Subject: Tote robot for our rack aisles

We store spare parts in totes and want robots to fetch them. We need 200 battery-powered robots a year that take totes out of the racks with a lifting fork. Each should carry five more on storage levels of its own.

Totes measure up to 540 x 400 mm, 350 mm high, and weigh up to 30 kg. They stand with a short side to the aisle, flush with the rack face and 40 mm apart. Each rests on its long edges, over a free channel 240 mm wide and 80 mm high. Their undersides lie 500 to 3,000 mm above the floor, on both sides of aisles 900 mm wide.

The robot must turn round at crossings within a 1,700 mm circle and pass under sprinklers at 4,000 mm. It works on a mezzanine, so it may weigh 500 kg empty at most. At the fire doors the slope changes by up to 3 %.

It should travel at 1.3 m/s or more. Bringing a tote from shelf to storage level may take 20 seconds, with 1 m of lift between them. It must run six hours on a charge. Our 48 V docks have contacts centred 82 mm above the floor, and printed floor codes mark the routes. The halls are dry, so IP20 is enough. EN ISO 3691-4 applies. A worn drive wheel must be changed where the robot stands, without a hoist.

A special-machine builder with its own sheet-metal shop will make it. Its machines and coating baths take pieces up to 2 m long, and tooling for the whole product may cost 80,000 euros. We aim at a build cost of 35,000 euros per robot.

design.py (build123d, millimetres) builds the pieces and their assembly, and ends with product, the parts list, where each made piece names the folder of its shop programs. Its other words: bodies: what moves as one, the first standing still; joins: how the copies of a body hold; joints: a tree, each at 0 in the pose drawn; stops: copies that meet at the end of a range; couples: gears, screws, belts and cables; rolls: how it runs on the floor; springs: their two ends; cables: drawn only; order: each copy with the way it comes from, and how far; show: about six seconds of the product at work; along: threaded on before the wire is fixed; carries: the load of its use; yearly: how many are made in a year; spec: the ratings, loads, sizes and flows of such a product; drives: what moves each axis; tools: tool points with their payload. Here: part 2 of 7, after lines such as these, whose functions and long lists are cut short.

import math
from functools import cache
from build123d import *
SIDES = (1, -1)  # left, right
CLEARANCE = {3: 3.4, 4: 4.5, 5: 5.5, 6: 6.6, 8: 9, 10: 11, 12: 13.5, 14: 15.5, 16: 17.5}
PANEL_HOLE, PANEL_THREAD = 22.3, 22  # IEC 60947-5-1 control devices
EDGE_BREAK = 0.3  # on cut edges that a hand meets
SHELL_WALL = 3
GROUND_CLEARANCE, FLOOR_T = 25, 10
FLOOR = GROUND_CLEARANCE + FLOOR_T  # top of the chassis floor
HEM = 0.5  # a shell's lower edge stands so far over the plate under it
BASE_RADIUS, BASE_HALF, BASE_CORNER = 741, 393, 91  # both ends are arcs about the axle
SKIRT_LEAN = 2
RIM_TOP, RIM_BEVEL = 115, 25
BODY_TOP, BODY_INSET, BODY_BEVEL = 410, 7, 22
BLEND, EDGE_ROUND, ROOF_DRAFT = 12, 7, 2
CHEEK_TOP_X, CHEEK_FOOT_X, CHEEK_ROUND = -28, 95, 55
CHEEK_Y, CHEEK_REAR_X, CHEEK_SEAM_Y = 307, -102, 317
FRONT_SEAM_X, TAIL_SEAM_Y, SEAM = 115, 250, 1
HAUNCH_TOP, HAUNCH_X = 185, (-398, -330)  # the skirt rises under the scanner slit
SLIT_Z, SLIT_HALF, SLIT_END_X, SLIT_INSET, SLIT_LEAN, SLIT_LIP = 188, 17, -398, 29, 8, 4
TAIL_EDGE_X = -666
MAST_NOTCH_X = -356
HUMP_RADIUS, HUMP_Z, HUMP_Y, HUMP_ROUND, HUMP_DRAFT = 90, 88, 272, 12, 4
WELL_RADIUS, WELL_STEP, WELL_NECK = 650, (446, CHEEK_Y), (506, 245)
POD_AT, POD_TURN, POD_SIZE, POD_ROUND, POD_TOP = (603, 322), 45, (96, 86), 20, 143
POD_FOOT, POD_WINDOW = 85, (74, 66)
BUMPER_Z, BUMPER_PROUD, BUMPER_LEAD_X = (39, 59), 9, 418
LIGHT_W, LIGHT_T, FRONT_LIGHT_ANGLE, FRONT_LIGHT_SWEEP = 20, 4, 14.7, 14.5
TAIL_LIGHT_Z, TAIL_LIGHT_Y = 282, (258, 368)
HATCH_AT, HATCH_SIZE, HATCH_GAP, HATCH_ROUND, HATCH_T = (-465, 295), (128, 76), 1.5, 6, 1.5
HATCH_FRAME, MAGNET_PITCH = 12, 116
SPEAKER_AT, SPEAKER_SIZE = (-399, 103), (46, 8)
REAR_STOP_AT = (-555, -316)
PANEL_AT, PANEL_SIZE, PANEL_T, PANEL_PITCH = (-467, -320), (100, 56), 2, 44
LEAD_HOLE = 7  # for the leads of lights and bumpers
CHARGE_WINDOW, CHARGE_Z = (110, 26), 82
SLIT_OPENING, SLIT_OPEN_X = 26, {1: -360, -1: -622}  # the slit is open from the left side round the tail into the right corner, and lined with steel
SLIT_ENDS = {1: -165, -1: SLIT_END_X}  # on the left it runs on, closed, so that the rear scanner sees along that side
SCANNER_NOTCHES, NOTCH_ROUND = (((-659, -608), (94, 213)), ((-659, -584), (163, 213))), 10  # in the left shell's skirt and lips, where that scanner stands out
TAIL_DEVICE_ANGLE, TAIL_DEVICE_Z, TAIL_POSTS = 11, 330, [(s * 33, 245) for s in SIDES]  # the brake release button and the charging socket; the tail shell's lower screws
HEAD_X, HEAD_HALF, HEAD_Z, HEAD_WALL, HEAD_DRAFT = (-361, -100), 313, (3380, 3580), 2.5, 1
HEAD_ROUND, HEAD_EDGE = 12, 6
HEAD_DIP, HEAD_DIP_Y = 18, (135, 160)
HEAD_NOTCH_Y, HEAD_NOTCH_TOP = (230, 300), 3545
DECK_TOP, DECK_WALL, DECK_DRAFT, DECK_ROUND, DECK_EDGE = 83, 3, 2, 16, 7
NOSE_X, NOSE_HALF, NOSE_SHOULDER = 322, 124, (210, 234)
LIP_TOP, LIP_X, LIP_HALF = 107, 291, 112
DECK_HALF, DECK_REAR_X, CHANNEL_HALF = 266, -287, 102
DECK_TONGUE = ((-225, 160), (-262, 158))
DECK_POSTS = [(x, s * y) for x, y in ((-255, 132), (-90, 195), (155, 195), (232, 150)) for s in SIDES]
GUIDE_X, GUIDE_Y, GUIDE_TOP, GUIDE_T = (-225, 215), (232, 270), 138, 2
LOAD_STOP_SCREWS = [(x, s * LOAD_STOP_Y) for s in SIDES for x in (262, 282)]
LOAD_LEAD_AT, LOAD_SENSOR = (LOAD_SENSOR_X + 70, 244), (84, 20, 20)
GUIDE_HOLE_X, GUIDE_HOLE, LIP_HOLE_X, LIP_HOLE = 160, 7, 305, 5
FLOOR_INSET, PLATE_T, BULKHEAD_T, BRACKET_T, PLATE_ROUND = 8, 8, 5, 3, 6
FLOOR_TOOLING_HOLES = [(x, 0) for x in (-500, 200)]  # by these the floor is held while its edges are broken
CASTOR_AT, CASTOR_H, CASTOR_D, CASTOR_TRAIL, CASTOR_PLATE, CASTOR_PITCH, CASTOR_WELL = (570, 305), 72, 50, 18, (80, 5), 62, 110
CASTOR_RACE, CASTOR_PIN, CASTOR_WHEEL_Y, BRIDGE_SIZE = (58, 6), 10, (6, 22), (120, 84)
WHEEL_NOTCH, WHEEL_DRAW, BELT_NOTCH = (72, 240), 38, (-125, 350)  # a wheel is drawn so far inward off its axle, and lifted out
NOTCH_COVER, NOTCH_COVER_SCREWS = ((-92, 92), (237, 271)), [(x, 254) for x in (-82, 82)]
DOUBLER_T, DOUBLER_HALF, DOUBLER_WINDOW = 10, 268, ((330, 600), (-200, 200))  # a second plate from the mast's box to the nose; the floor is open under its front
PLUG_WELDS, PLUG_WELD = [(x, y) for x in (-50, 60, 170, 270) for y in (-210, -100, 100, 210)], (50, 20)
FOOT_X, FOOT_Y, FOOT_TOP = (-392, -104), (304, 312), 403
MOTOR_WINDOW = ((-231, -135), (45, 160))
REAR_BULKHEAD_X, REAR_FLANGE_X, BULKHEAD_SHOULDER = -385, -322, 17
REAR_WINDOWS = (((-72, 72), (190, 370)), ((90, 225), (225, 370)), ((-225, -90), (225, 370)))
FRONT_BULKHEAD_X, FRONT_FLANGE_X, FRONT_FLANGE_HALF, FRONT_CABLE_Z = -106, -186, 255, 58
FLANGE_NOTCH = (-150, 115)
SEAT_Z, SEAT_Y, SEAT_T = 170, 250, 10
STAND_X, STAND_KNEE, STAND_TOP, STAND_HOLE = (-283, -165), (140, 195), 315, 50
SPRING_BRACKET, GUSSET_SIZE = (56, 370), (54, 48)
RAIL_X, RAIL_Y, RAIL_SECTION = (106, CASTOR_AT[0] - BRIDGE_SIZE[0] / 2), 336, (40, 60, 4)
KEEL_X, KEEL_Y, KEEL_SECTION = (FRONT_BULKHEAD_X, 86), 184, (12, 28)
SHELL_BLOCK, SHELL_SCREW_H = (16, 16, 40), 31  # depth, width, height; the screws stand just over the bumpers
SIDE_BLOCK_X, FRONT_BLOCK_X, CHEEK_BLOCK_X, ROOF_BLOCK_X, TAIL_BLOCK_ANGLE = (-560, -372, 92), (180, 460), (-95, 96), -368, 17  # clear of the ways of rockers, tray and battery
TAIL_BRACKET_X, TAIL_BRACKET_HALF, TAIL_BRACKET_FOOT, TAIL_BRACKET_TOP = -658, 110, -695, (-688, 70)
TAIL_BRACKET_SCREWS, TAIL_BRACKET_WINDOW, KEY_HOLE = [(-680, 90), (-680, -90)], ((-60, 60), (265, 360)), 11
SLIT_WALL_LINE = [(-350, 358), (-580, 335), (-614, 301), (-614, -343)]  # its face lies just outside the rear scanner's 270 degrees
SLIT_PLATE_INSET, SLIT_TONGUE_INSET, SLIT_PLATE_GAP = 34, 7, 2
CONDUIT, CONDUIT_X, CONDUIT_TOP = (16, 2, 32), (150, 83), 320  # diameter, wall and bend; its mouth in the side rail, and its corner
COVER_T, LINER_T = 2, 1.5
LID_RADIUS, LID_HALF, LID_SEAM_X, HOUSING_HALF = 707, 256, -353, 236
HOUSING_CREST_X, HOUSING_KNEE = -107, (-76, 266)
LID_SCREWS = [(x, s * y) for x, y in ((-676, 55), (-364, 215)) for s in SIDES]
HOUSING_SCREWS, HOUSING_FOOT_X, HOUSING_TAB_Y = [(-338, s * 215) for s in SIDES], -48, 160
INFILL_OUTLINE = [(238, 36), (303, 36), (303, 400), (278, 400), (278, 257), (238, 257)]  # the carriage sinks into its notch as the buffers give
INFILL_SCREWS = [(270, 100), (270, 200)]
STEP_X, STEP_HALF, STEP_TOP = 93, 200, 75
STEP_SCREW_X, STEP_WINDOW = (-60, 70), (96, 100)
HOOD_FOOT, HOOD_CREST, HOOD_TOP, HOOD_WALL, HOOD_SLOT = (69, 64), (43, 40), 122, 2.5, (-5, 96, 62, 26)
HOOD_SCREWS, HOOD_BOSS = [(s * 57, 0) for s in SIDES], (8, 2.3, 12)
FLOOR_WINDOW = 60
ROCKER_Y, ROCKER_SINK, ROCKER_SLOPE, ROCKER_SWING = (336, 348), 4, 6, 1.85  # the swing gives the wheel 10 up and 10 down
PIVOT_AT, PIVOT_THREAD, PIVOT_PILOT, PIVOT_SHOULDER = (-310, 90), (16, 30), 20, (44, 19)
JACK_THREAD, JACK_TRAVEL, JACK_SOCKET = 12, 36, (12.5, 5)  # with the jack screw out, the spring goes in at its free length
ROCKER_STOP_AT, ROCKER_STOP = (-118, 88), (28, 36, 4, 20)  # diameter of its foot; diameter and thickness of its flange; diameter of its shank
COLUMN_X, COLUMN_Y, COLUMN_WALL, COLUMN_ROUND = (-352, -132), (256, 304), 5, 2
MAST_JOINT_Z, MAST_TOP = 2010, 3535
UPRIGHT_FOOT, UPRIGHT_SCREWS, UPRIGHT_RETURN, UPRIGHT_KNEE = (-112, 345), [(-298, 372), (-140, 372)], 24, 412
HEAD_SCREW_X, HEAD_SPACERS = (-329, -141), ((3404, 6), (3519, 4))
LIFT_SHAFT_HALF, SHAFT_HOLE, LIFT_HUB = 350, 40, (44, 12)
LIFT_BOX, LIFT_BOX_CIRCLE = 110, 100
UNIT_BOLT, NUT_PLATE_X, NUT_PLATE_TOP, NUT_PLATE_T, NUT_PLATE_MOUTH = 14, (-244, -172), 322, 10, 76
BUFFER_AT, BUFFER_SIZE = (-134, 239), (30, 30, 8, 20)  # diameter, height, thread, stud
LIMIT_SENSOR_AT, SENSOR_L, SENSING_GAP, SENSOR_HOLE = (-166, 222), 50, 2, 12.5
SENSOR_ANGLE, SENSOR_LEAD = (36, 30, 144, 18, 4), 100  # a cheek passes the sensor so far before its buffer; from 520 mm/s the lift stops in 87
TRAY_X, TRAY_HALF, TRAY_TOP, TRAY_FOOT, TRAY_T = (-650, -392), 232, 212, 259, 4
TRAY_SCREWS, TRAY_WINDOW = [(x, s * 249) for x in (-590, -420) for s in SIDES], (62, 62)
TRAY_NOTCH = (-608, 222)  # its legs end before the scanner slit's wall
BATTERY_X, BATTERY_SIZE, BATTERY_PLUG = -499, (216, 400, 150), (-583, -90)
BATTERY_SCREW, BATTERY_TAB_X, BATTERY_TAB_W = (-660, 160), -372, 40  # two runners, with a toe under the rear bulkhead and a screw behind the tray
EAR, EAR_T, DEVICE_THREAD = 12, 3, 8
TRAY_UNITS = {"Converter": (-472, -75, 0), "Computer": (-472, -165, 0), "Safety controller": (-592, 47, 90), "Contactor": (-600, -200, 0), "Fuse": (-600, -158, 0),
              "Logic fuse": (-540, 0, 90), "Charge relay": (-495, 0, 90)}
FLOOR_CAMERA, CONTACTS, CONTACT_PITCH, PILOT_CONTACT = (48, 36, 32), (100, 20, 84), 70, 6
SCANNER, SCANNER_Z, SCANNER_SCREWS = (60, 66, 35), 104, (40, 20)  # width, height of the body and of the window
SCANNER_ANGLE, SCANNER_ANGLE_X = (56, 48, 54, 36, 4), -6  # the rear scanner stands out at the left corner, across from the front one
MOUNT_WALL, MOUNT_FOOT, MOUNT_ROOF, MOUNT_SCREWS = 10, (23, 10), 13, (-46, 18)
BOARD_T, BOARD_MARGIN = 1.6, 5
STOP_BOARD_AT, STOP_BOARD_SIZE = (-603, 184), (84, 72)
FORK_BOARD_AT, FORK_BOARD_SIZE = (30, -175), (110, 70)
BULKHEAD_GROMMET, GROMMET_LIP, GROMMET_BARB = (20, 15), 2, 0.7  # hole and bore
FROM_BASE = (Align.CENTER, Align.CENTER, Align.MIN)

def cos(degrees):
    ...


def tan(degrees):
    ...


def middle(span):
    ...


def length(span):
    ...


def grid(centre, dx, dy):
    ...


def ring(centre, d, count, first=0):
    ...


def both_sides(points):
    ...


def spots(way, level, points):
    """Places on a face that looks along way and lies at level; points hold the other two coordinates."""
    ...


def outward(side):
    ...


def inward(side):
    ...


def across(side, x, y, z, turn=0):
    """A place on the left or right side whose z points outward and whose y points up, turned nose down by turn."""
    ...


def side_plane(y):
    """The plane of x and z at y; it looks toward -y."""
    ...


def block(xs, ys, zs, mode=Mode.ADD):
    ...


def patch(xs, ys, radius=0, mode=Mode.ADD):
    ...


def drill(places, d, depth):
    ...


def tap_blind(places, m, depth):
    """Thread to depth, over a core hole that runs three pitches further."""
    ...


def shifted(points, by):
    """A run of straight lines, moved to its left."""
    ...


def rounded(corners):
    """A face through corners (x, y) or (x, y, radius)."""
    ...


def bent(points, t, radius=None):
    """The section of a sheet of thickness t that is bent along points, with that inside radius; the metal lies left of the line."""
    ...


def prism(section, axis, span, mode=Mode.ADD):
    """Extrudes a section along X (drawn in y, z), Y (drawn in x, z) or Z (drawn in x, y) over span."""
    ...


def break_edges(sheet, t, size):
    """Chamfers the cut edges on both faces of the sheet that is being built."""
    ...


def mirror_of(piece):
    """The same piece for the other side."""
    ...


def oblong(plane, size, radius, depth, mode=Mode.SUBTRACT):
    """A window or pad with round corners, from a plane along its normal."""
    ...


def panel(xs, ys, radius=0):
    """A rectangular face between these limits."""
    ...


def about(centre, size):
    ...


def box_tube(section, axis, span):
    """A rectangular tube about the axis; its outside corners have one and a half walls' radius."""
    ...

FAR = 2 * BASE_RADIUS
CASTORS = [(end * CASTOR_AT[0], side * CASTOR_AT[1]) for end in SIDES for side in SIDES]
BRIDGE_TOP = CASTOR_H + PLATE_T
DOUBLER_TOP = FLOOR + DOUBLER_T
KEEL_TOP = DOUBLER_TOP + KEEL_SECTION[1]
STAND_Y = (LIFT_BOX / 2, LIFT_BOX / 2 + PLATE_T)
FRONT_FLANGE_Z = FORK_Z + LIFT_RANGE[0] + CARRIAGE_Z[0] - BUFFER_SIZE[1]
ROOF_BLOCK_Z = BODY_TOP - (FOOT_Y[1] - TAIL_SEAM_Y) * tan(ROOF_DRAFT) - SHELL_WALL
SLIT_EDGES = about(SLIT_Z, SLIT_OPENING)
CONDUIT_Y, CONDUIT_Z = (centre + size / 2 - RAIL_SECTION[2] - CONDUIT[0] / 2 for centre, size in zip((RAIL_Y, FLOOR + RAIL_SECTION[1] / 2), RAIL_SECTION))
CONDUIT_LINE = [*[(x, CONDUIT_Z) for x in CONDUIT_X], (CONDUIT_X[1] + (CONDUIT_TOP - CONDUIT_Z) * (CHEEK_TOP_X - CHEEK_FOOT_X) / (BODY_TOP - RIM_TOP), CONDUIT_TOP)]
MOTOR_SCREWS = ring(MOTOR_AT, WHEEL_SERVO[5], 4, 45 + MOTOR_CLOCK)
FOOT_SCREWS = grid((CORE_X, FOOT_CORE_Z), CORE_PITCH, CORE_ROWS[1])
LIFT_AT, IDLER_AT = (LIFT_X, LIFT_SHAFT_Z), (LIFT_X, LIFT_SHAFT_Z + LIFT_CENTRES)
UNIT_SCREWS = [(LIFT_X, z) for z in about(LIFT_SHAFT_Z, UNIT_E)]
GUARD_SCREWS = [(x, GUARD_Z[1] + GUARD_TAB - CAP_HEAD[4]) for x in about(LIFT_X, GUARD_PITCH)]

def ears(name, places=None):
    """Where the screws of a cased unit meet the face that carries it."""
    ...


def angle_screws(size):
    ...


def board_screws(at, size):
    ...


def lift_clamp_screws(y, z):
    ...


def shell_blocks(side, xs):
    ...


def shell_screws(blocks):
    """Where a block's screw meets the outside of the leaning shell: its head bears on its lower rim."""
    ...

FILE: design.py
def cheek_screws(side):
    return spots(inward(side), side * CHEEK_Y, [(x, FLOOR + SHELL_SCREW_H) for x in CHEEK_BLOCK_X])


SENSOR_ANGLE_PLACES = [Pos(*LIMIT_SENSOR_AT, FRONT_FLANGE_Z), Pos(*LIMIT_SENSOR_AT, MAST_TOP) * Rot(0, 180, 0)]
SENSOR_ANGLE_SCREWS = [at * Pos(*spot) for at in SENSOR_ANGLE_PLACES for spot in angle_screws(SENSOR_ANGLE)]
SENSOR_ON_ANGLE = spots("+Y", 0, [(0, BUFFER_SIZE[1] + SENSOR_LEAD)])[0]
LIFT_CLAMP_HOLES = [spot[::-1] for spot in lift_clamp_screws(0, 0)]
TAIL_BLOCK_SAG = SHELL_BLOCK[1] ** 2 / (8 * (BASE_RADIUS - SHELL_WALL))  # the round tail bears on a block's edges
ROOF_BLOCKS = {side: Location(Plane((ROOF_BLOCK_X, side * FOOT_Y[1], ROOF_BLOCK_Z), x_dir=(0, 0, 1), z_dir=(0, side, 0))) for side in SIDES}
SIDE_BLOCKS = {side: [*shell_blocks(side, SIDE_BLOCK_X), ROOF_BLOCKS[side]] for side in SIDES}
FRONT_BLOCKS = shell_blocks(1, FRONT_BLOCK_X) + shell_blocks(-1, FRONT_BLOCK_X)
TAIL_BLOCKS = [Rot(0, 0, 180 + side * TAIL_BLOCK_ANGLE) * Pos(BASE_RADIUS - SHELL_WALL - TAIL_BLOCK_SAG, 0, FLOOR) for side in SIDES]
CHEEK_BLOCKS = [Pos(x, side * (CHEEK_Y + SHELL_WALL + SHELL_BLOCK[0]), FLOOR) * Rot(0, 0, side * 90) for side in SIDES for x in CHEEK_BLOCK_X]
SHELL_BLOCKS = SIDE_BLOCKS[1] + SIDE_BLOCKS[-1] + FRONT_BLOCKS + TAIL_BLOCKS


# ---------------------------------------------------------------- formed shells: each body is drawn less an inset, and the shell is the one less the other

RUN_OUT = 16  # how far a forming tool runs on past the trimmed edge
LOW = FLOOR - RUN_OUT


def creases(solid, above):
    """The sharp edges of a solid that rise over a height."""
    sides = {}
    for face in solid.faces():
        for edge in face.edges():
            sides.setdefault(edge, []).append(face)
    return [e for e, faces in sides.items() if e.bounding_box().max.Z > above and faces[0].normal_at(e @ 0.5).dot(faces[-1].normal_at(e @ 0.5)) < 0.999]


def base_plan(inset):
    with BuildSketch() as plan:
        Circle(BASE_RADIUS - inset)
        Rectangle(2 * FAR, 2 * (BASE_HALF - inset), mode=Mode.INTERSECT)
        fillet(plan.vertices(), BASE_CORNER - inset)
    return plan.sketch


def skirt_inset(z):
    return (z - FLOOR) * tan(SKIRT_LEAN)


def bevel(size, inset):
    """The leg of a 45 degree bevel on a face that lies inset inside the skin."""
    return size - inset * (2 - math.sqrt(2))


CORNER_Y = BASE_HALF - BASE_CORNER
CORNER_X = math.sqrt((BASE_RADIUS - BASE_CORNER) ** 2 - CORNER_Y**2)
CORNER_ANGLE = math.degrees(math.atan2(CORNER_Y, CORNER_X))


def round_the_end(section, turn, reach_x):
    """Sweeps a section (out from the corners' centres, z) round the nose (turn 0) or the tail (180), and along both sides to reach_x."""
    end = Rot(0, 0, turn)
    revolve(end * Rot(0, 0, -CORNER_ANGLE) * Pos(BASE_RADIUS - BASE_CORNER, 0, 0) * (Plane.XZ * section), axis=Axis.Z, revolution_arc=2 * CORNER_ANGLE)
    for side, first in ((1, CORNER_ANGLE), (-1, -90)):
        centre = end * Pos(CORNER_X, side * CORNER_Y, 0)
        revolve(centre * Rot(0, 0, first) * (Plane.XZ * section), axis=Axis(centre.position, (0, 0, 1)), revolution_arc=90 - CORNER_ANGLE)
        extrude(centre * Rot(0, 0, side * 90) * (Plane.XZ * section), amount=CORNER_X - reach_x, dir=(-cos(turn), 0, 0))


def plan_sweep(section):
    """A solid on the base's plan, whose side follows section: corners (inset, z, radius) from the bottom up."""
    low, high = section[0][1], section[-1][1]
    rim = rounded([(0, low), *[(BASE_CORNER - inset, z, r) for inset, z, r in section], (0, high)])
    with BuildPart() as body:
        prism(base_plan(BASE_CORNER - 1), "Z", (low, high))
        for turn in (0, 180):
            round_the_end(rim, turn, 0)
    return body.part


@cache
def skirt_body(inset, top):
    """The leaning skirt with its bevelled top."""
    leg = bevel(RIM_BEVEL, inset)
    knee = top - inset - leg
    lean = inset + skirt_inset(knee)
    return plan_sweep([(inset + skirt_inset(LOW), LOW, 0), (lean, knee, BLEND - inset), (lean + leg, top - inset, BLEND - inset), (BASE_CORNER - 2, top - inset, 0)])


def cheek_line(inset):
    """The side view of the tall rear body: the rim, the sloping front and the top."""
    return shifted([(FAR, RIM_TOP), (CHEEK_FOOT_X, RIM_TOP), (CHEEK_TOP_X, BODY_TOP), (-FAR, BODY_TOP)], inset)


def roof_drop(y):
    return (abs(y) - TAIL_SEAM_Y) * tan(ROOF_DRAFT)


def roof_place(x, y, up=0):
    """A place on top of the right shell."""
    return Pos(x, y, BODY_TOP - roof_drop(y)) * Rot(ROOF_DRAFT, 0, 0) * Pos(0, 0, up)


@cache
def slit_body(inset, end=SLIT_END_X):
    """The room of the scanner slit round the tail, with bevelled lips and round ends."""
    lip = SLIT_HALF + (SLIT_INSET - BODY_INSET - SLIT_LIP) * tan(SLIT_LEAN)
    line = shifted([(SLIT_INSET, 0), (SLIT_INSET, SLIT_HALF), (BODY_INSET + SLIT_LIP, lip), (-SLIT_LIP, lip + BODY_INSET + 2 * SLIT_LIP)], -inset)
    upper = [(BASE_CORNER - line[1][0], line[1][1], EDGE_ROUND + inset), (BASE_CORNER - line[2][0], line[2][1], EDGE_ROUND - inset), (BASE_CORNER - line[3][0], line[3][1])]
    whole = rounded([(u, SLIT_Z + h, *r) for u, h, *r in upper] + [(u, SLIT_Z - h, *r) for u, h, *r in upper[::-1]])
    half = rounded([(upper[0][0], 0), *upper, (upper[-1][0], 0)])
    with BuildPart() as slit:
        round_the_end(whole, 180, -end)
        for side in SIDES:
            at = Pos(end, side * CORNER_Y, SLIT_Z)
            revolve(at * Rot(0, 0, side * 90) * (Plane.XZ * half), axis=Axis(at.position, (0, 1, 0)), revolution_arc=180)
    return slit.part


def rear_body(inset, roof, slit_end=SLIT_END_X):
    """The tall rear body under a roof that falls toward the shell's face, on its skirt, less the scanner slit."""
    with BuildPart() as tower:
        prism(base_plan(BODY_INSET + inset), "Z", (LOW, BODY_TOP + RUN_OUT))
        add(roof, mode=Mode.INTERSECT)
        outside = lambda: [e for e in creases(tower.part, LOW + 1) if not at_run_out(e, roof)]
        chamfer(outside(), bevel(BODY_BEVEL, inset))
        fillet(outside(), BLEND - inset)
    ramp = shifted([(HAUNCH_X[1], RIM_TOP - 2 * RIM_BEVEL), (HAUNCH_X[0], HAUNCH_TOP + RIM_BEVEL)], inset * math.sqrt(2))
    with BuildPart() as haunch:
        add(skirt_body(inset, HAUNCH_TOP))
        slope = Vector(ramp[1][1] - ramp[0][1], 0, ramp[0][0] - ramp[1][0]).normalized()
        split(bisect_by=Plane((ramp[0][0], BASE_HALF - BODY_INSET, ramp[0][1]), z_dir=slope + Vector(0, 1, 0)), keep=Keep.BOTTOM)
        block((-FAR, HAUNCH_X[1] + 2 * RIM_BEVEL), (-FAR, FAR), (0, FAR), Mode.INTERSECT)
        add(roof, mode=Mode.INTERSECT)
    with BuildPart() as body:
        add([tower.part, haunch.part, skirt_body(inset, RIM_TOP)])
        add(slit_body(inset, slit_end), mode=Mode.SUBTRACT)
    return body.part


def at_run_out(edge, roof):
    """Whether an edge lies where the forming tool is cut off, beyond the shell."""
    box, limits = edge.bounding_box(), roof.bounding_box()
    return box.max.Y < limits.min.Y + 1e-3 or box.min.Y > limits.max.Y - 1e-3 or box.min.X > limits.max.X - 1e-3


@cache
def side_body(inset, side):
    """Either side's body, drawn on the left."""
    _, foot, crest, tail = cheek_line(inset + roof_drop(TAIL_SEAM_Y - RUN_OUT))
    toe = foot[0] + (foot[0] - crest[0]) * (foot[1] + RUN_OUT) / (crest[1] - foot[1])
    profile = rounded([(-x, *rest) for x, *rest in ((toe, -RUN_OUT), (*crest, CHEEK_ROUND - inset), tail, (-FAR, -RUN_OUT))])
    with BuildPart() as roof:
        extrude(profile, amount=BASE_HALF - TAIL_SEAM_Y + 2 * RUN_OUT, taper=ROOF_DRAFT)
    return rear_body(inset, across(1, 0, TAIL_SEAM_Y - RUN_OUT, 0) * roof.part, SLIT_ENDS[side])


@cache
def tail_body(inset):
    top, edge = BODY_TOP - inset + RUN_OUT * tan(ROOF_DRAFT), TAIL_EDGE_X + RUN_OUT
    with BuildPart() as roof:
        prism(rounded([(edge, 0), (edge, top), (-FAR, top - (edge + FAR) * tan(ROOF_DRAFT)), (-FAR, 0)]), "Y", (-TAIL_SEAM_Y - RUN_OUT, TAIL_SEAM_Y + RUN_OUT))
    return rear_body(inset, roof.part)


@cache
def side_shell(side):
    with BuildPart() as shell:
        add(side_body(0, side))
        add(side_body(SHELL_WALL, side), mode=Mode.SUBTRACT)
        prism(slit_opening(side), "Y", (0, FAR), Mode.SUBTRACT)
        block((-FAR, FRONT_SEAM_X), (TAIL_SEAM_Y, FAR), (FLOOR + HEM, FAR), Mode.INTERSECT)
        block((MAST_NOTCH_X, FAR), (0, CHEEK_SEAM_Y), (0, FAR), Mode.SUBTRACT)  # round the mast, and along the inner cheek
        screw_holes(shell_screws(SIDE_BLOCKS[1]))
    return shell.part


def screw_holes(places):
    """The shells are screwed on from outside, with white heads"""
    drill([at * Pos(0, 0, 1) for at in places], CLEARANCE[4], 2 * SHELL_WALL)


def slit_opening(side):
    """The opening in the floor of a side shell's slit, from the seam to its round end"""
    span = (-BASE_RADIUS, SLIT_OPEN_X[side])
    with BuildSketch() as opening:
        with Locations((middle(span), SLIT_Z)):
            SlotOverall(length(span), SLIT_OPENING)
    return opening.sketch


def lead_hole(at):
    """A hole through a shell for the lead of what is bonded at this place."""
    drill([at * Pos(0, 0, SHELL_WALL)], LEAD_HOLE, 4 * SHELL_WALL)


def tail_light_lead(side):
    angle = math.degrees(math.asin((TAIL_LIGHT_Y[0] + LIGHT_W) / (BASE_RADIUS - BODY_INSET)))
    return Rot(0, 0, 180 - side * angle) * Pos(BASE_RADIUS - BODY_INSET, 0, TAIL_LIGHT_Z) * Rot(0, 90, 0)


def bumper_lead(end):
    return Rot(0, 0, 90 - end * 90) * Pos(BUMPER_LEAD_X, end * -BASE_HALF, middle(BUMPER_Z)) * Rot(end * 90, 0, 0)


SPEAKER_PLACE = Pos(SPEAKER_AT[0], skirt_inset(SPEAKER_AT[1]) - BASE_HALF, SPEAKER_AT[1]) * Rot(90 - SKIRT_LEAN, 0, 0)
PANEL_PLACES = [roof_place(PANEL_AT[0] + k * PANEL_PITCH / 2, PANEL_AT[1], PANEL_T) for k in (-1, 1)]
TAIL_RADIUS = BASE_RADIUS - BODY_INSET
TAIL_DEVICES = [Rot(0, 0, 180 - side * TAIL_DEVICE_ANGLE) * Pos(TAIL_RADIUS, 0, TAIL_DEVICE_Z) * Rot(0, 90, 0) for side in SIDES]
TAIL_POST_SCREWS = spots("-X", -math.sqrt(TAIL_RADIUS**2 - (TAIL_POSTS[0][0] - 4) ** 2), TAIL_POSTS)  # each head bears on its inner rim


def make_left_shell():
    with BuildPart() as shell:
        add(side_shell(1))
        for notch in SCANNER_NOTCHES:
            prism(panel(*notch, NOTCH_ROUND), "Y", (0, FAR), Mode.SUBTRACT)
        lead_hole(tail_light_lead(1))
    return shell.part


def make_right_shell():
    with BuildPart() as shell:
        add(mirror_of(side_shell(-1)))
        lead_hole(tail_light_lead(-1))
        lead_hole(bumper_lead(-1))
        drill([at * Pos(0, 0, 1) for at in (roof_place(*REAR_STOP_AT), *PANEL_PLACES, SPEAKER_PLACE)], PANEL_HOLE, 3 * SHELL_WALL)
        prism(hatch_outline(HATCH_GAP), "Y", (-FAR, -CHEEK_SEAM_Y), Mode.SUBTRACT)
    return shell.part


def hatch_outline(grow, radius=HATCH_ROUND):
    with BuildSketch() as outline:
        with Locations(HATCH_AT):
            RectangleRounded(HATCH_SIZE[0] + 2 * grow, HATCH_SIZE[1] + 2 * grow, radius)
    return outline.sketch


def tail_wall(zs):
    """The slit parts the tail in two, so that no post stands in the scanner's way."""
    with BuildPart() as wall:
        add(tail_body(0))
        add(tail_body(SHELL_WALL), mode=Mode.SUBTRACT)
        block((-FAR, TAIL_EDGE_X), (SEAM - TAIL_SEAM_Y, TAIL_SEAM_Y - SEAM), zs, Mode.INTERSECT)
    return wall.part


def make_tail_shell():
    with BuildPart() as shell:
        add(tail_wall((SLIT_EDGES[1], FAR)))
        screw_holes(TAIL_POST_SCREWS + spots("+Z", BODY_TOP, LID_SCREWS[:2]))
        drill([at * Pos(0, 0, 1) for at in TAIL_DEVICES], PANEL_HOLE, 2 * SHELL_WALL)
    return shell.part


def make_tail_skirt():
    with BuildPart() as skirt:
        add(tail_wall((FLOOR + HEM, SLIT_EDGES[0])))
        prism(panel(about(0, CHARGE_WINDOW[0]), about(CHARGE_Z, CHARGE_WINDOW[1]), HATCH_ROUND), "X", (-FAR, 0), Mode.SUBTRACT)
        screw_holes(shell_screws(TAIL_BLOCKS))
    return skirt.part


def well_plan(inset):
    """The opening of the front rim at its top; the castors lie under the two shoulders."""
    line = shifted([(0, WELL_STEP[1]), WELL_STEP, WELL_NECK, (FAR, WELL_NECK[1])], inset)
    half = [line[0], (*line[1], BLEND + inset), (*line[2], BLEND + BLEND / 2 - inset), line[3]]
    with BuildSketch() as plan:
        add(rounded(half + [(x, -y, *r) for x, y, *r in half[::-1]]))
        Circle(WELL_RADIUS + inset, mode=Mode.INTERSECT)
        fillet([v for v in plan.vertices() if v.X > WELL_NECK[0] + 2 * BLEND and abs(v.Y) > 1], BLEND + inset)
    return plan.sketch


def pod_place(side, z=0):
    return Pos(POD_AT[0], side * POD_AT[1], z) * Rot(0, 0, side * POD_TURN)


REAR_POD = Rot(0, 0, 180) * pod_place(-1)


@cache
def front_body(inset):
    """The low rim round the front deck, with a pod on each corner."""
    top = RIM_TOP - inset
    with BuildPart() as pod:
        with BuildSketch(Plane.XY.offset(POD_FOOT)):
            RectangleRounded(POD_SIZE[0] - 2 * inset, POD_SIZE[1] - 2 * inset, POD_ROUND - inset)
        extrude(amount=POD_TOP - inset - POD_FOOT, taper=SKIRT_LEAN)
        fillet(pod.edges().group_by(Axis.Z)[-1], EDGE_ROUND - inset)
    with BuildPart() as body:
        add(skirt_body(inset, RIM_TOP))
        block((FRONT_SEAM_X - RUN_OUT, FAR), (-FAR, FAR), (0, FAR), Mode.INTERSECT)
        extrude(Pos(0, 0, RIM_TOP + 1) * well_plan(inset), amount=RIM_TOP + 2 - LOW, dir=(0, 0, -1), taper=SKIRT_LEAN, mode=Mode.SUBTRACT)
        fillet([e for e in creases(body.part, top - 0.01) if e.bounding_box().min.Z > top - 0.01 and e.bounding_box().size.X > 0.1], EDGE_ROUND - inset)
        add([pod_place(side) * pod.part for side in SIDES])
    return body.part


def make_front_shell():
    with BuildPart() as shell:
        add(front_body(0))
        add(front_body(SHELL_WALL), mode=Mode.SUBTRACT)
        block((FRONT_SEAM_X + SEAM, FAR), (-FAR, FAR), (FLOOR + HEM, FAR), Mode.INTERSECT)
        with BuildSketch(Plane(pod_place(-1, POD_TOP + 1))):  # the scanner stands through the right pod
            RectangleRounded(*POD_WINDOW, HATCH_ROUND)
        extrude(amount=-EDGE_ROUND - SHELL_WALL, mode=Mode.SUBTRACT)
        drill([pod_place(1, POD_TOP)], PANEL_HOLE, 2 * SHELL_WALL)
        screw_holes(shell_screws(FRONT_BLOCKS))
        for at in (*map(front_light_lead, SIDES), bumper_lead(1)):
            lead_hole(at)
    return shell.part


def front_light_lead(side):
    """The middle of a light strip, on the rim's bevel."""
    radius = BASE_RADIUS - skirt_inset(RIM_TOP - RIM_BEVEL) - RIM_BEVEL / 2
    return Rot(0, 0, side * FRONT_LIGHT_ANGLE) * Pos(radius, 0, RIM_TOP - RIM_BEVEL / 2) * Rot(0, 45, 0)


@cache
def cheek_body(inset):
    """The inner face of the left cheek, with the hump over the drive wheel."""
    _, foot, crest, tail = cheek_line(inset + roof_drop(CHEEK_SEAM_Y))
    face, back = CHEEK_Y + inset, CHEEK_SEAM_Y + RUN_OUT
    front, rear = FRONT_SEAM_X + RUN_OUT, CHEEK_REAR_X - RUN_OUT
    with BuildPart() as hump:
        with BuildSketch(side_plane(face)):
            with Locations((0, HUMP_Z)):
                Circle(HUMP_RADIUS - inset)
            patch((inset - HUMP_RADIUS, HUMP_RADIUS - inset), (-HUMP_Z, HUMP_Z))
        extrude(amount=CHEEK_Y - HUMP_Y, taper=HUMP_DRAFT)
        fillet([e for e in hump.edges().group_by(Axis.Y)[0] if e.center().Z > 0], HUMP_ROUND - inset)
    with BuildPart() as body:
        outline = rounded([(front, LOW), (front, foot[1]), (*foot, BLEND + inset), (*crest, CHEEK_ROUND - inset), (rear, tail[1]), (rear, LOW)])
        extrude(side_plane(back) * outline, amount=back - face, dir=(0, -1, 0), taper=ROOF_DRAFT)
        fillet([e for e in body.edges().group_by(Axis.Y)[0] if e.center().Z > FLOOR and CHEEK_REAR_X < e.center().X < FRONT_SEAM_X + RUN_OUT / 2], EDGE_ROUND - inset)
        add(hump.part)
        block((-FAR, FAR), (-FAR, FAR), (-FAR, LOW), Mode.SUBTRACT)
    return body.part


def make_left_cheek():
    with BuildPart() as cheek:
        add(cheek_body(0))
        add(cheek_body(SHELL_WALL), mode=Mode.SUBTRACT)
        block((CHEEK_REAR_X, FRONT_SEAM_X), (0, CHEEK_SEAM_Y - SEAM / 2), (FLOOR + HEM, FAR), Mode.INTERSECT)
        screw_holes(cheek_screws(1))
    return cheek.part


def make_right_cheek():
    return mirror_of(make_left_cheek())

@cache
def head_body(inset):
    low, top, grow = HEAD_Z[0] - RUN_OUT, HEAD_Z[1] - inset, RUN_OUT * tan(HEAD_DRAFT) - inset
    y0, y1 = HEAD_DIP_Y
    dip = shifted([(FAR, HEAD_Z[1]), (y1, HEAD_Z[1]), (y0, HEAD_Z[1] - HEAD_DIP), (-y0, HEAD_Z[1] - HEAD_DIP), (-y1, HEAD_Z[1]), (-FAR, HEAD_Z[1])], inset)
    radii = (0, BLEND - inset, BLEND + inset, BLEND + inset, BLEND - inset, 0)
    with BuildPart() as body:
        with BuildSketch(Plane.XY.offset(low)):
            patch((HEAD_X[0] - grow, HEAD_X[1] + grow), (-HEAD_HALF - grow, HEAD_HALF + grow), HEAD_ROUND + grow)
        extrude(amount=top + 1 - low, taper=HEAD_DRAFT)
        prism(rounded([*[(*p, r) for p, r in zip(dip, radii)], (-FAR, low), (FAR, low)]), "X", (-FAR, FAR), Mode.INTERSECT)
        fillet(creases(body.part, low + 1), HEAD_EDGE - inset)
    return body.part


def make_head_cover():
    with BuildPart() as cover:
        add(head_body(0))
        add(head_body(HEAD_WALL), mode=Mode.SUBTRACT)
        block((-FAR, FAR), (-FAR, FAR), (0, HEAD_Z[0]), Mode.SUBTRACT)
        with BuildSketch(Plane.YZ.offset(HEAD_X[1] + 1)):  # the carriage rises into these notches
            for side in SIDES:
                patch([side * y for y in HEAD_NOTCH_Y], (HEAD_Z[0] - RUN_OUT, HEAD_NOTCH_TOP), HATCH_ROUND)
        extrude(amount=-HEAD_ROUND, mode=Mode.SUBTRACT)
        for side in SIDES:
            drill(spots(outward(side), side * HEAD_HALF, [(x, z) for x in HEAD_SCREW_X for z, _ in HEAD_SPACERS]), CLEARANCE[3], HEAD_HALF - COLUMN_Y[1])
    return cover.part


DECK_RUN_OUT = tuple(b + (b - a) for a, b in zip(DECK_TONGUE[1], (DECK_REAR_X, CHANNEL_HALF)))


def deck_plan(inset):
    """The fork deck's outline at its lower edge; it runs on past the sides and the open end."""
    wide = DECK_HALF + RUN_OUT + DECK_WALL
    line = shifted([(NOSE_X, 0), (NOSE_X, NOSE_HALF), NOSE_SHOULDER, (NOSE_SHOULDER[0], wide)], inset)
    tail = shifted([(GUIDE_X[0], wide), *DECK_TONGUE, DECK_RUN_OUT, (DECK_RUN_OUT[0], 0)], inset)
    convex, concave, corner = DECK_ROUND - inset, BLEND + inset, BLEND - inset
    half = [(*line[1], convex), (*line[2], concave), (line[3][0], wide - inset, corner), (tail[0][0], wide - inset, corner), (*tail[1], concave), (*tail[2], convex), (*tail[3], convex)]
    return rounded(half + [(x, -y, *r) for x, y, *r in half[::-1]])


@cache
def deck_body(inset):
    top, grow = DECK_TOP - inset, RUN_OUT * tan(DECK_DRAFT)
    with BuildPart() as lip:  # the raised tip of the nose
        extrude(Pos(0, 0, -RUN_OUT) * deck_plan(inset - grow), amount=LIP_TOP - inset + RUN_OUT, taper=DECK_DRAFT)
        with BuildSketch(Plane.XY.offset(DECK_TOP - BLEND)):
            patch((LIP_X + inset, FAR), (inset - LIP_HALF, LIP_HALF - inset))
        extrude(amount=LIP_TOP, taper=DECK_DRAFT, mode=Mode.INTERSECT)
        fillet(creases(lip.part, DECK_TOP), DECK_EDGE - inset)
    with BuildPart() as body:
        extrude(Pos(0, 0, -RUN_OUT) * deck_plan(inset - grow), amount=top + RUN_OUT, taper=DECK_DRAFT)
        fillet(body.edges().group_by(Axis.Z)[-1], DECK_EDGE - inset)
        add(lip.part)
    return body.part


def make_fork_deck():
    with BuildPart() as deck:
        add(deck_body(0))
        add(deck_body(DECK_WALL), mode=Mode.SUBTRACT)
        block((DECK_REAR_X, FAR), (-DECK_HALF, DECK_HALF), (HEM, FAR), Mode.INTERSECT)
        with BuildSketch():  # the stages run in this channel
            patch((-FAR, LIP_X - 1), (-CHANNEL_HALF, CHANNEL_HALF), HATCH_ROUND)
        extrude(amount=DECK_TOP + 1, mode=Mode.SUBTRACT)
        drill(spots("+Z", DECK_TOP, DECK_POSTS + LOAD_STOP_SCREWS), CLEARANCE[4], DECK_WALL)
        drill(spots("+Z", DECK_TOP, both_sides([LOAD_LEAD_AT])), LEAD_HOLE, DECK_WALL)
        drill([Pos(LIP_HOLE_X, 0, LIP_TOP)], LIP_HOLE, DECK_WALL)
    return deck.part


# ---------------------------------------------------------------- chassis weldment


def wheel_notches():
    for side in SIDES:
        patch((-WHEEL_NOTCH[0], WHEEL_NOTCH[0]), (side * WHEEL_NOTCH[1], side * FAR), PLATE_ROUND, Mode.SUBTRACT)


def make_floor(edge=EDGE_BREAK):
    with BuildPart() as floor:
        with BuildSketch(Plane.XY.offset(GROUND_CLEARANCE)):
            add(base_plan(FLOOR_INSET))
            Circle(FLOOR_WINDOW / 2, mode=Mode.SUBTRACT)
            with Locations(*CASTORS):
                Circle(CASTOR_WELL / 2, mode=Mode.SUBTRACT)
            wheel_notches()
            for side in SIDES:
                patch((BELT_NOTCH[0], 0), (side * BELT_NOTCH[1], side * FAR), PLATE_ROUND, Mode.SUBTRACT)
            patch(*DOUBLER_WINDOW, 2 * BLEND, Mode.SUBTRACT)
        extrude(amount=FLOOR_T)
        break_edges(floor, FLOOR_T, edge)
        drill(spots("+Z", FLOOR, both_sides([BATTERY_SCREW])), 6, FLOOR_T)
        drill(spots("+Z", FLOOR, TRAY_SCREWS + TAIL_BRACKET_SCREWS), 5, FLOOR_T)
        drill(ears("Brake resistor") + ears("Release unit"), 4, FLOOR_T)
        drill(spots("+Z", FLOOR, FLOOR_TOOLING_HOLES), CLEARANCE[6], FLOOR_T)
    return floor.part


def well_floor():
    """The floor of the front well, from the step to the rim."""
    with BuildSketch() as plan:
        add(well_plan(-skirt_inset(RIM_TOP) - SEAM))
        patch((-FAR, STEP_X + SEAM), (-FAR, FAR), mode=Mode.SUBTRACT)
    return plan.sketch


def make_floor_doubler():
    """Welded round its edge and in its slots; it carries the nose's bending past the wheel notches to the front bulkhead."""
    with BuildPart() as doubler:
        with BuildSketch(Plane.XY.offset(FLOOR)):
            add(well_floor())
            patch((FRONT_BULKHEAD_X, STEP_X + SEAM), about(0, 2 * HOUSING_HALF))
            patch((CHEEK_REAR_X, STEP_X + SEAM), about(0, 2 * DOUBLER_HALF))  # clear of the infills
            Circle(FLOOR_WINDOW / 2, mode=Mode.SUBTRACT)
            wheel_notches()
            with Locations(*PLUG_WELDS):
                SlotOverall(*PLUG_WELD, mode=Mode.SUBTRACT)
        extrude(amount=DOUBLER_T)
        drill(spots("+Z", DOUBLER_TOP, both_sides(NOTCH_COVER_SCREWS)), 5, DOUBLER_T)
    return doubler.part


def make_mast_foot():
    with BuildPart() as foot:
        prism(panel(FOOT_X, (FLOOR, FOOT_TOP)), "Y", (0, PLATE_T))
        prism(panel(*MOTOR_WINDOW, PLATE_ROUND), "Y", (0, PLATE_T), Mode.SUBTRACT)
        holes = (([PIVOT_AT], PIVOT_PILOT), ([ROCKER_STOP_AT], 12), ([LIFT_AT], SHAFT_HOLE), (UNIT_SCREWS, CLEARANCE[UNIT_BOLT]), (FOOT_SCREWS, CLEARANCE[8]),
                 (UPRIGHT_SCREWS, 6), (GUARD_SCREWS, 5))
        for points, d in holes:
            drill(spots("+Y", PLATE_T, points), d, PLATE_T)
    return foot.part


def make_rear_bulkhead():
    with BuildPart() as wall:
        prism(bent([(REAR_FLANGE_X, BODY_TOP), (REAR_BULKHEAD_X, BODY_TOP), (REAR_BULKHEAD_X, FLOOR)], BULKHEAD_T), "Y", (-HOUSING_HALF, HOUSING_HALF))
        web = (REAR_BULKHEAD_X, REAR_BULKHEAD_X + BULKHEAD_T)
        block(web, (-FOOT_Y[0], FOOT_Y[0]), (FLOOR, BODY_TOP - BULKHEAD_SHOULDER))
        for window in REAR_WINDOWS:
            prism(panel(*window, BLEND), "X", web, Mode.SUBTRACT)
        for side in SIDES:  # for the battery's toes
            block(web, about(side * BATTERY_SCREW[1], BATTERY_TAB_W + 2 * SEAM), (FLOOR, FLOOR + EAR_T + SEAM), Mode.SUBTRACT)
        drill(spots("+Z", BODY_TOP, LID_SCREWS[2:] + HOUSING_SCREWS), 4, BULKHEAD_T)
        drill(ears("Isolator") + ears("Distributor"), 4, BULKHEAD_T)
    return wall.part


def make_front_bulkhead():
    with BuildPart() as wall:
        section = bent([(FRONT_BULKHEAD_X, FLOOR), (FRONT_BULKHEAD_X, FRONT_FLANGE_Z), (FRONT_FLANGE_X, FRONT_FLANGE_Z)], BULKHEAD_T)
        prism(section, "Y", (-FRONT_FLANGE_HALF, FRONT_FLANGE_HALF))
        block((FRONT_BULKHEAD_X - BULKHEAD_T, FRONT_BULKHEAD_X), (-FOOT_Y[0], FOOT_Y[0]), (FLOOR, FRONT_FLANGE_Z - BULKHEAD_SHOULDER))
        prism(panel((-FAR, FLANGE_NOTCH[0]), (-FLANGE_NOTCH[1], FLANGE_NOTCH[1]), BLEND), "Z", (FLOOR, FRONT_FLANGE_Z), Mode.SUBTRACT)  # round the lift's gearbox
        drill(spots("+X", FRONT_BULKHEAD_X, [(0, FRONT_CABLE_Z)]), BULKHEAD_GROMMET[0], BULKHEAD_T)
        drill(spots("+X", FRONT_BULKHEAD_X, [(side * y, z) for side in SIDES for y, z in INFILL_SCREWS]), 5, BULKHEAD_T)
        drill(spots("+Z", FRONT_FLANGE_Z, both_sides([BUFFER_AT])), CLEARANCE[8], BULKHEAD_T)
        drill(SENSOR_ANGLE_SCREWS[:2], 5, BULKHEAD_T)
    return wall.part


def make_column_seat():
    with BuildPart() as seat:
        Box(length(COLUMN_X), FOOT_Y[0] - SEAT_Y, SEAT_T, align=FROM_BASE)
    return seat.part


def make_gearbox_stand():
    front = FRONT_BULKHEAD_X - BULKHEAD_T
    with BuildPart() as stand:
        outline = [(STAND_X[0], FLOOR), (front, FLOOR), (front, STAND_KNEE[0]), (STAND_X[1], STAND_KNEE[1], BLEND), (STAND_X[1], STAND_TOP, BLEND), (STAND_X[0], STAND_TOP, BLEND)]
        prism(rounded(outline), "Y", STAND_Y)
        drill(spots("+Y", STAND_Y[1], [LIFT_AT]), STAND_HOLE, PLATE_T)
        drill(spots("+Y", STAND_Y[1], ring(LIFT_AT, LIFT_BOX_CIRCLE, 4, 45)), CLEARANCE[8], PLATE_T)
    return stand.part


def make_spring_bracket():
    """About the spring's axis, for the left side."""
    near, far = FOOT_Y[1] - middle(ROCKER_Y), SPRING_BRACKET[1] - middle(ROCKER_Y)
    left, right = about(0, SPRING_BRACKET[0])
    with BuildPart() as bracket:
        prism(rounded([(left, near), (right, near), (right, far, PLATE_ROUND), (left, far, PLATE_ROUND)]), "Z", (0, PLATE_T))
        drill(spots("+Z", PLATE_T, [(0, 0)]), JACK_THREAD, PLATE_T)
    return bracket.part


def make_spring_gusset():
    reach, height = GUSSET_SIZE
    with BuildPart() as gusset:
        prism(rounded([(0, 0), (reach, 0), (reach, PLATE_T), (PLATE_T, height), (0, height)]), "X", about(0, PLATE_T))
    return gusset.part


def make_castor_bridge():
    """About the castor's swivel axis; the two further holes carry a scanner on the right front and the left rear corner."""
    rear, front = about(0, BRIDGE_SIZE[0])
    mount = Pos(-CASTOR_AT[0], CASTOR_AT[1], 0) * pod_place(-1, BRIDGE_TOP)
    with BuildPart() as bridge:
        prism(bent([(front, FLOOR), (front, BRIDGE_TOP), (rear, BRIDGE_TOP), (rear, FLOOR)], PLATE_T, 1.5 * PLATE_T), "Y", about(0, BRIDGE_SIZE[1]))
        drill(spots("+Z", BRIDGE_TOP, grid((0, 0), CASTOR_PITCH, CASTOR_PITCH)), 6, PLATE_T)
        drill([mount * Pos(*spot) for spot in both_sides([MOUNT_SCREWS])], 5, PLATE_T)
    return bridge.part


def make_side_rail():
    with BuildPart() as rail:
        box_tube(RAIL_SECTION, "X", RAIL_X)
    return rail.part


def make_conduit():
    """Takes the nose's leads from a side rail, in whose corner it lies, up past the drive wheel."""
    d, wall, radius = CONDUIT
    with BuildPart() as conduit:
        with BuildLine(Plane.XZ):
            FilletPolyline(*CONDUIT_LINE, radius=radius)
        with BuildSketch(Plane.YZ.offset(CONDUIT_X[0])), Locations((0, CONDUIT_Z)):
            Circle(d / 2)
            Circle(d / 2 - wall, mode=Mode.SUBTRACT)
        sweep()
    return conduit.part


def make_keel():
    with BuildPart() as keel:
        block(KEEL_X, about(0, KEEL_SECTION[0]), (DOUBLER_TOP, KEEL_TOP))
        tap_blind(spots("+Z", KEEL_TOP, [(x, 0) for x in STEP_SCREW_X]), 5, 10)
    return keel.part


def make_shell_block():
    """Welded to the chassis behind a shell; its face leans as the skirt and the roof do."""
    depth, width, height = SHELL_BLOCK
    with BuildPart() as piece:
        prism(rounded([(-depth, 0), (0, 0), (-height * tan(SKIRT_LEAN), height), (-depth, height)]), "Y", about(0, width))
        drill(spots("+X", 0, [(0, SHELL_SCREW_H)]), 4, depth)
    return piece.part


def make_contact_bracket():
    """Carries the charging contacts, and on its upper edge the slit's liner."""
    with BuildPart() as bracket:
        prism(bent([(TAIL_BRACKET_X, SLIT_EDGES[0] - BRACKET_T), (TAIL_BRACKET_X, FLOOR + TRAY_T), (TAIL_BRACKET_FOOT, FLOOR + TRAY_T)], TRAY_T), "Y", (-TAIL_BRACKET_HALF, TAIL_BRACKET_HALF))
        drill(spots("+Z", FLOOR + TRAY_T, TAIL_BRACKET_SCREWS), CLEARANCE[5], TRAY_T)
        drill(spots("+X", TAIL_BRACKET_X + TRAY_T, CONTACT_SCREWS), CLEARANCE[4], TRAY_T)
    return bracket.part


def make_slit_wall():
    with BuildPart() as wall:
        prism(bent(SLIT_WALL_LINE, BRACKET_T), "Z", SLIT_EDGES)
    return wall.part


def make_slit_plate():
    """The floor or the roof of the open slit; with the wall they shut it off from the battery and the drives. Its tongue fills the left shell's notch round the scanner."""
    back, (rear, front), reach = shifted(SLIT_WALL_LINE, BRACKET_T), SCANNER_NOTCHES[1][0], SCANNER[0] + SEAM
    with BuildSketch() as tongue:
        add(base_plan(SLIT_TONGUE_INSET))
        patch((rear + SLIT_PLATE_GAP, front - SLIT_PLATE_GAP), (0, FAR), mode=Mode.INTERSECT)
    with BuildPart() as plate:
        with BuildSketch():
            add([base_plan(SLIT_PLATE_INSET), tongue.sketch])
            add(rounded([(back[0][0], FAR), *back, (back[-1][0], -FAR), (-FAR, -FAR), (-FAR, FAR)]), mode=Mode.INTERSECT)
            with Locations(REAR_POD * Pos(SCANNER_ANGLE_X + reach - SEAM, 0, 0)):
                SlotOverall(2 * reach, reach, mode=Mode.SUBTRACT)
        extrude(amount=BRACKET_T)
        drill(spots("+Z", BRACKET_T, TAIL_BRACKET_SCREWS), KEY_HOLE, BRACKET_T)  # a driver passes to the contact bracket's screws
    return plate.part


def make_tail_bracket(tapped=True):
    """Stands on the slit's liner. Its flange lies under the tail shell's roof, which the lid's screws hold down on it."""
    web, (tip, half) = (TAIL_BRACKET_X, TAIL_BRACKET_X + TRAY_T), TAIL_BRACKET_TOP
    under_roof = [(x, BODY_TOP - SHELL_WALL - TRAY_T - (TAIL_EDGE_X - x) * tan(ROOF_DRAFT)) for x in (tip, TAIL_BRACKET_X)]
    with BuildPart() as bracket:
        prism(bent([*under_roof, (TAIL_BRACKET_X, SLIT_EDGES[1] + BRACKET_T)], TRAY_T), "Y", (-TAIL_BRACKET_HALF, TAIL_BRACKET_HALF))
        for side in SIDES:  # a driver passes the flange to the contact bracket's screws
            block((-FAR, 0), (side * half, side * FAR), (BODY_TOP - BULKHEAD_SHOULDER - TRAY_T, FAR), Mode.SUBTRACT)
        prism(panel(*TAIL_BRACKET_WINDOW, BLEND), "X", web, Mode.SUBTRACT)
        if tapped:
            drill(spots("+Z", BODY_TOP, LID_SCREWS[:2]), 4, 3 * TRAY_T)
            drill(spots("-X", TAIL_BRACKET_X, TAIL_POSTS), 4, TRAY_T)
    return bracket.part


CONTACT_SCREWS = [(y, CHARGE_Z) for y in about(0, CONTACT_PITCH)]
TRAY_EARS = [at for name in ("Servo drive", *TRAY_UNITS) for at in ears(name)]


def make_tray():
    half = [(TRAY_FOOT, FLOOR + TRAY_T), (TRAY_HALF, FLOOR + TRAY_T), (TRAY_HALF, TRAY_TOP)]
    with BuildPart() as tray:
        prism(bent(half + [(-y, z) for y, z in half[::-1]], TRAY_T), "X", TRAY_X)
        oblong(Plane.XY.offset(TRAY_TOP).shift_origin((*BATTERY_PLUG, TRAY_TOP)), TRAY_WINDOW, PLATE_ROUND, -TRAY_T)
        for side in SIDES:
            block((-FAR, TRAY_NOTCH[0]), (side * TRAY_NOTCH[1], side * FAR), (0, FAR), Mode.SUBTRACT)
        drill(spots("+Z", FLOOR + TRAY_T, TRAY_SCREWS), CLEARANCE[5], TRAY_T)
        drill(TRAY_EARS, 4, TRAY_T)
        drill(spots("+Z", TRAY_TOP, board_screws(STOP_BOARD_AT, STOP_BOARD_SIZE)), 3, TRAY_T)
    return tray.part


# ---------------------------------------------------------------- covers and fittings of the base


def make_lid():
    with BuildPart() as lid:
        with BuildSketch(Plane.XY.offset(BODY_TOP)) as plan:
            Circle(LID_RADIUS)
            patch((-FAR, LID_SEAM_X - SEAM / 2), (-LID_HALF, LID_HALF), mode=Mode.INTERSECT)
            fillet([v for v in plan.vertices() if v.X < BATTERY_X and abs(v.Y) > 1], BLEND)
        extrude(amount=COVER_T)
        drill(spots("+Z", BODY_TOP + COVER_T, LID_SCREWS), CLEARANCE[4], COVER_T)
    return lid.part


def make_housing():
    """The cover of the mast's foot; it stands on the step, and its two legs reach the floor beside it."""
    top, sole, face = BODY_TOP + COVER_T, STEP_TOP + COVER_T, HOUSING_KNEE[0]
    with BuildPart() as housing:
        prism(bent([(HOUSING_FOOT_X, sole), (face, sole), HOUSING_KNEE, (HOUSING_CREST_X, top), (LID_SEAM_X + SEAM / 2, top)], COVER_T), "Y", (-HOUSING_HALF, HOUSING_HALF))
        block((-FAR, FAR), about(0, 2 * HOUSING_TAB_Y), (0, sole + 2 * COVER_T), Mode.SUBTRACT)
        block((face - COVER_T, face), about(0, 2 * (HOUSING_TAB_Y - COVER_T - SEAM)), (STEP_TOP + SEAM / 2, sole + 2 * COVER_T))
        for side in SIDES:
            block((-FAR, FAR), (side * STEP_HALF, side * FAR), (0, sole + 2 * COVER_T), Mode.SUBTRACT)
            block((face - COVER_T, face), (side * (STEP_HALF + COVER_T + SEAM), side * HOUSING_HALF), (DOUBLER_TOP + SEAM, sole + 2 * COVER_T))
        drill(spots("+Z", top, HOUSING_SCREWS), CLEARANCE[4], COVER_T)
        drill(spots("+Z", sole, both_sides([(STEP_SCREW_X[0], KEEL_Y)])), CLEARANCE[5], COVER_T)
    return housing.part


def make_infill():
    """Closes the gap between the housing and a cheek, clear of the carriage."""
    with BuildPart() as infill:
        prism(rounded([(*corner, COVER_T) for corner in INFILL_OUTLINE]), "X", about(0, COVER_T))
        drill(spots("+X", COVER_T / 2, INFILL_SCREWS), CLEARANCE[5], COVER_T)
    return infill.part


def make_step():
    rear, low, flat = HOUSING_KNEE[0] - COVER_T, DOUBLER_TOP + SEAM, 2 * COVER_T
    with BuildPart() as step:
        prism(bent([(STEP_HALF, low), (STEP_HALF, STEP_TOP), (-STEP_HALF, STEP_TOP), (-STEP_HALF, low)], COVER_T), "X", (rear, STEP_X - flat))
        prism(bent([(STEP_X, low), (STEP_X, STEP_TOP), (0, STEP_TOP)], COVER_T), "Y", (flat - STEP_HALF, STEP_HALF - flat))
        oblong(Plane.XY.offset(STEP_TOP), STEP_WINDOW, PLATE_ROUND, -COVER_T)
        drill(spots("+Z", STEP_TOP, both_sides([(x, KEEL_Y) for x in STEP_SCREW_X])), CLEARANCE[5], COVER_T)
        drill(spots("+Z", STEP_TOP, HOOD_SCREWS), CLEARANCE[3], COVER_T)
    return step.part


def make_notch_cover():
    """Shuts the room that a drive wheel is drawn into when it is changed."""
    with BuildPart() as cover:
        prism(panel(*NOTCH_COVER, COVER_T), "Z", (0, COVER_T))
        drill(spots("+Z", COVER_T, NOTCH_COVER_SCREWS), CLEARANCE[5], COVER_T)
    return cover.part


def make_camera_hood():
    """With z from the step; the floor camera hangs under its top."""
    height = HOOD_TOP - STEP_TOP
    boss, pilot, boss_h = HOOD_BOSS
    with BuildPart() as hood:
        for inset, mode in ((0, Mode.ADD), (HOOD_WALL, Mode.SUBTRACT)):
            for z, (x, y) in ((0, HOOD_FOOT), (height - inset, HOOD_CREST)):
                with BuildSketch(Plane.XY.offset(z)):
                    Rectangle(2 * (x - inset), 2 * (y - inset))
            loft(mode=mode)
        with Locations(*HOOD_SCREWS):
            Cylinder(boss / 2, boss_h, align=FROM_BASE)
            Cylinder(pilot / 2, boss_h - HOOD_WALL, align=FROM_BASE, mode=Mode.SUBTRACT)
        x, z, *size = HOOD_SLOT
        oblong(side_plane(FAR).shift_origin((x, FAR, z - STEP_TOP)), size, size[1], 2 * FAR)
        drill(spots("+Z", height, [(x, 0) for x in about(0, FLOOR_CAMERA[2])]), CLEARANCE[3], HOOD_WALL)
    return hood.part


def make_deck_liner():
    with BuildPart() as liner:
        prism(well_floor(), "Z", (DOUBLER_TOP, DOUBLER_TOP + LINER_T))
    return liner.part


def make_hatch():
    with BuildPart() as hatch:
        oblong(Plane.XY, HATCH_SIZE, HATCH_ROUND - HATCH_GAP, HATCH_T, Mode.ADD)
    return hatch.part


def make_hatch_frame():
    """Nothing lies behind the hatch below its magnets, so a press on its lower edge tips the upper one out."""
    half, low = HATCH_SIZE[0] / 2 + HATCH_GAP, -HATCH_SIZE[1] / 2 - HATCH_GAP
    with BuildPart() as frame:
        oblong(Plane.XY, [size + 2 * HATCH_FRAME for size in HATCH_SIZE], HATCH_ROUND, -SHELL_WALL, Mode.ADD)
        oblong(Plane.XY, [size - 2 * HATCH_FRAME for size in HATCH_SIZE], HATCH_ROUND, -SHELL_WALL)
        prism(panel((-half, half), (low, -HATCH_ROUND), HATCH_ROUND), "Z", (-SHELL_WALL, 0), Mode.SUBTRACT)
    return frame.part


def make_control_panel():
    with BuildPart() as plate:
        oblong(Plane.XY, PANEL_SIZE, PANEL_SIZE[1], PANEL_T, Mode.ADD)
        drill(spots("+Z", PANEL_T, [(x, 0) for x in about(0, PANEL_PITCH)]), PANEL_HOLE, PANEL_T)
    return plate.part


MOUNT_BACK = -(SCANNER[0] + MOUNT_WALL) / 2
MOUNT_FACE = MOUNT_BACK + MOUNT_WALL


def scanner_screws(foot_z):
    return [(y, foot_z + SCANNER_SCREWS[1]) for y in about(0, SCANNER_SCREWS[0])]


def make_scanner_mount():
    """Stands on a castor bridge, through the right pod, and roofs the scanner."""
    half, eaves = SCANNER[0] / 2 + SEAM, SCANNER_Z + SCANNER[1] + SCANNER[2] + SEAM
    toe, sole, top = MOUNT_BACK - MOUNT_FOOT[0], BRIDGE_TOP + MOUNT_FOOT[1], eaves + MOUNT_ROOF
    outline = [(toe, BRIDGE_TOP), (MOUNT_FACE, BRIDGE_TOP), (MOUNT_FACE, eaves), (-MOUNT_BACK, eaves), (-MOUNT_BACK, top, PLATE_ROUND), (MOUNT_BACK, top, PLATE_ROUND),
               (MOUNT_BACK, sole, BRACKET_T), (toe, sole)]
    with BuildPart() as mount:
        prism(rounded(outline), "Y", (-half, half))
        drill(spots("+Z", sole, both_sides([MOUNT_SCREWS])), CLEARANCE[5], MOUNT_FOOT[1])
        drill(spots("-X", MOUNT_BACK, scanner_screws(SCANNER_Z)), CLEARANCE[4], MOUNT_WALL)
    return mount.part


def make_scanner_angle():
    """Stands on the left rear castor bridge; from there the scanner sees along the left side, and across the tail past the right corner."""
    with BuildPart() as piece:
        drill(bent_angle(SCANNER_ANGLE), CLEARANCE[5], SCANNER_ANGLE[4])
        drill(spots("+Y", 0, scanner_screws(SCANNER_Z - BRIDGE_TOP)), CLEARANCE[4], SCANNER_ANGLE[4])
    return piece.part


def circuit_board(size):
    with BuildPart() as board:
        Box(*size, BOARD_T, align=FROM_BASE)
        drill(spots("+Z", BOARD_T, board_screws((0, 0), size)), 3.2, BOARD_T)
    return board.part


def make_stop_board():
    return circuit_board(STOP_BOARD_SIZE)


def make_fork_board():
    return circuit_board(FORK_BOARD_SIZE)


# ---------------------------------------------------------------- wheel drives


def motor_slots():
    """The places of the gearmotor's screws, on the left rocker's outer face."""
    return spots("+Y", ROCKER_Y[1], MOTOR_SCREWS)
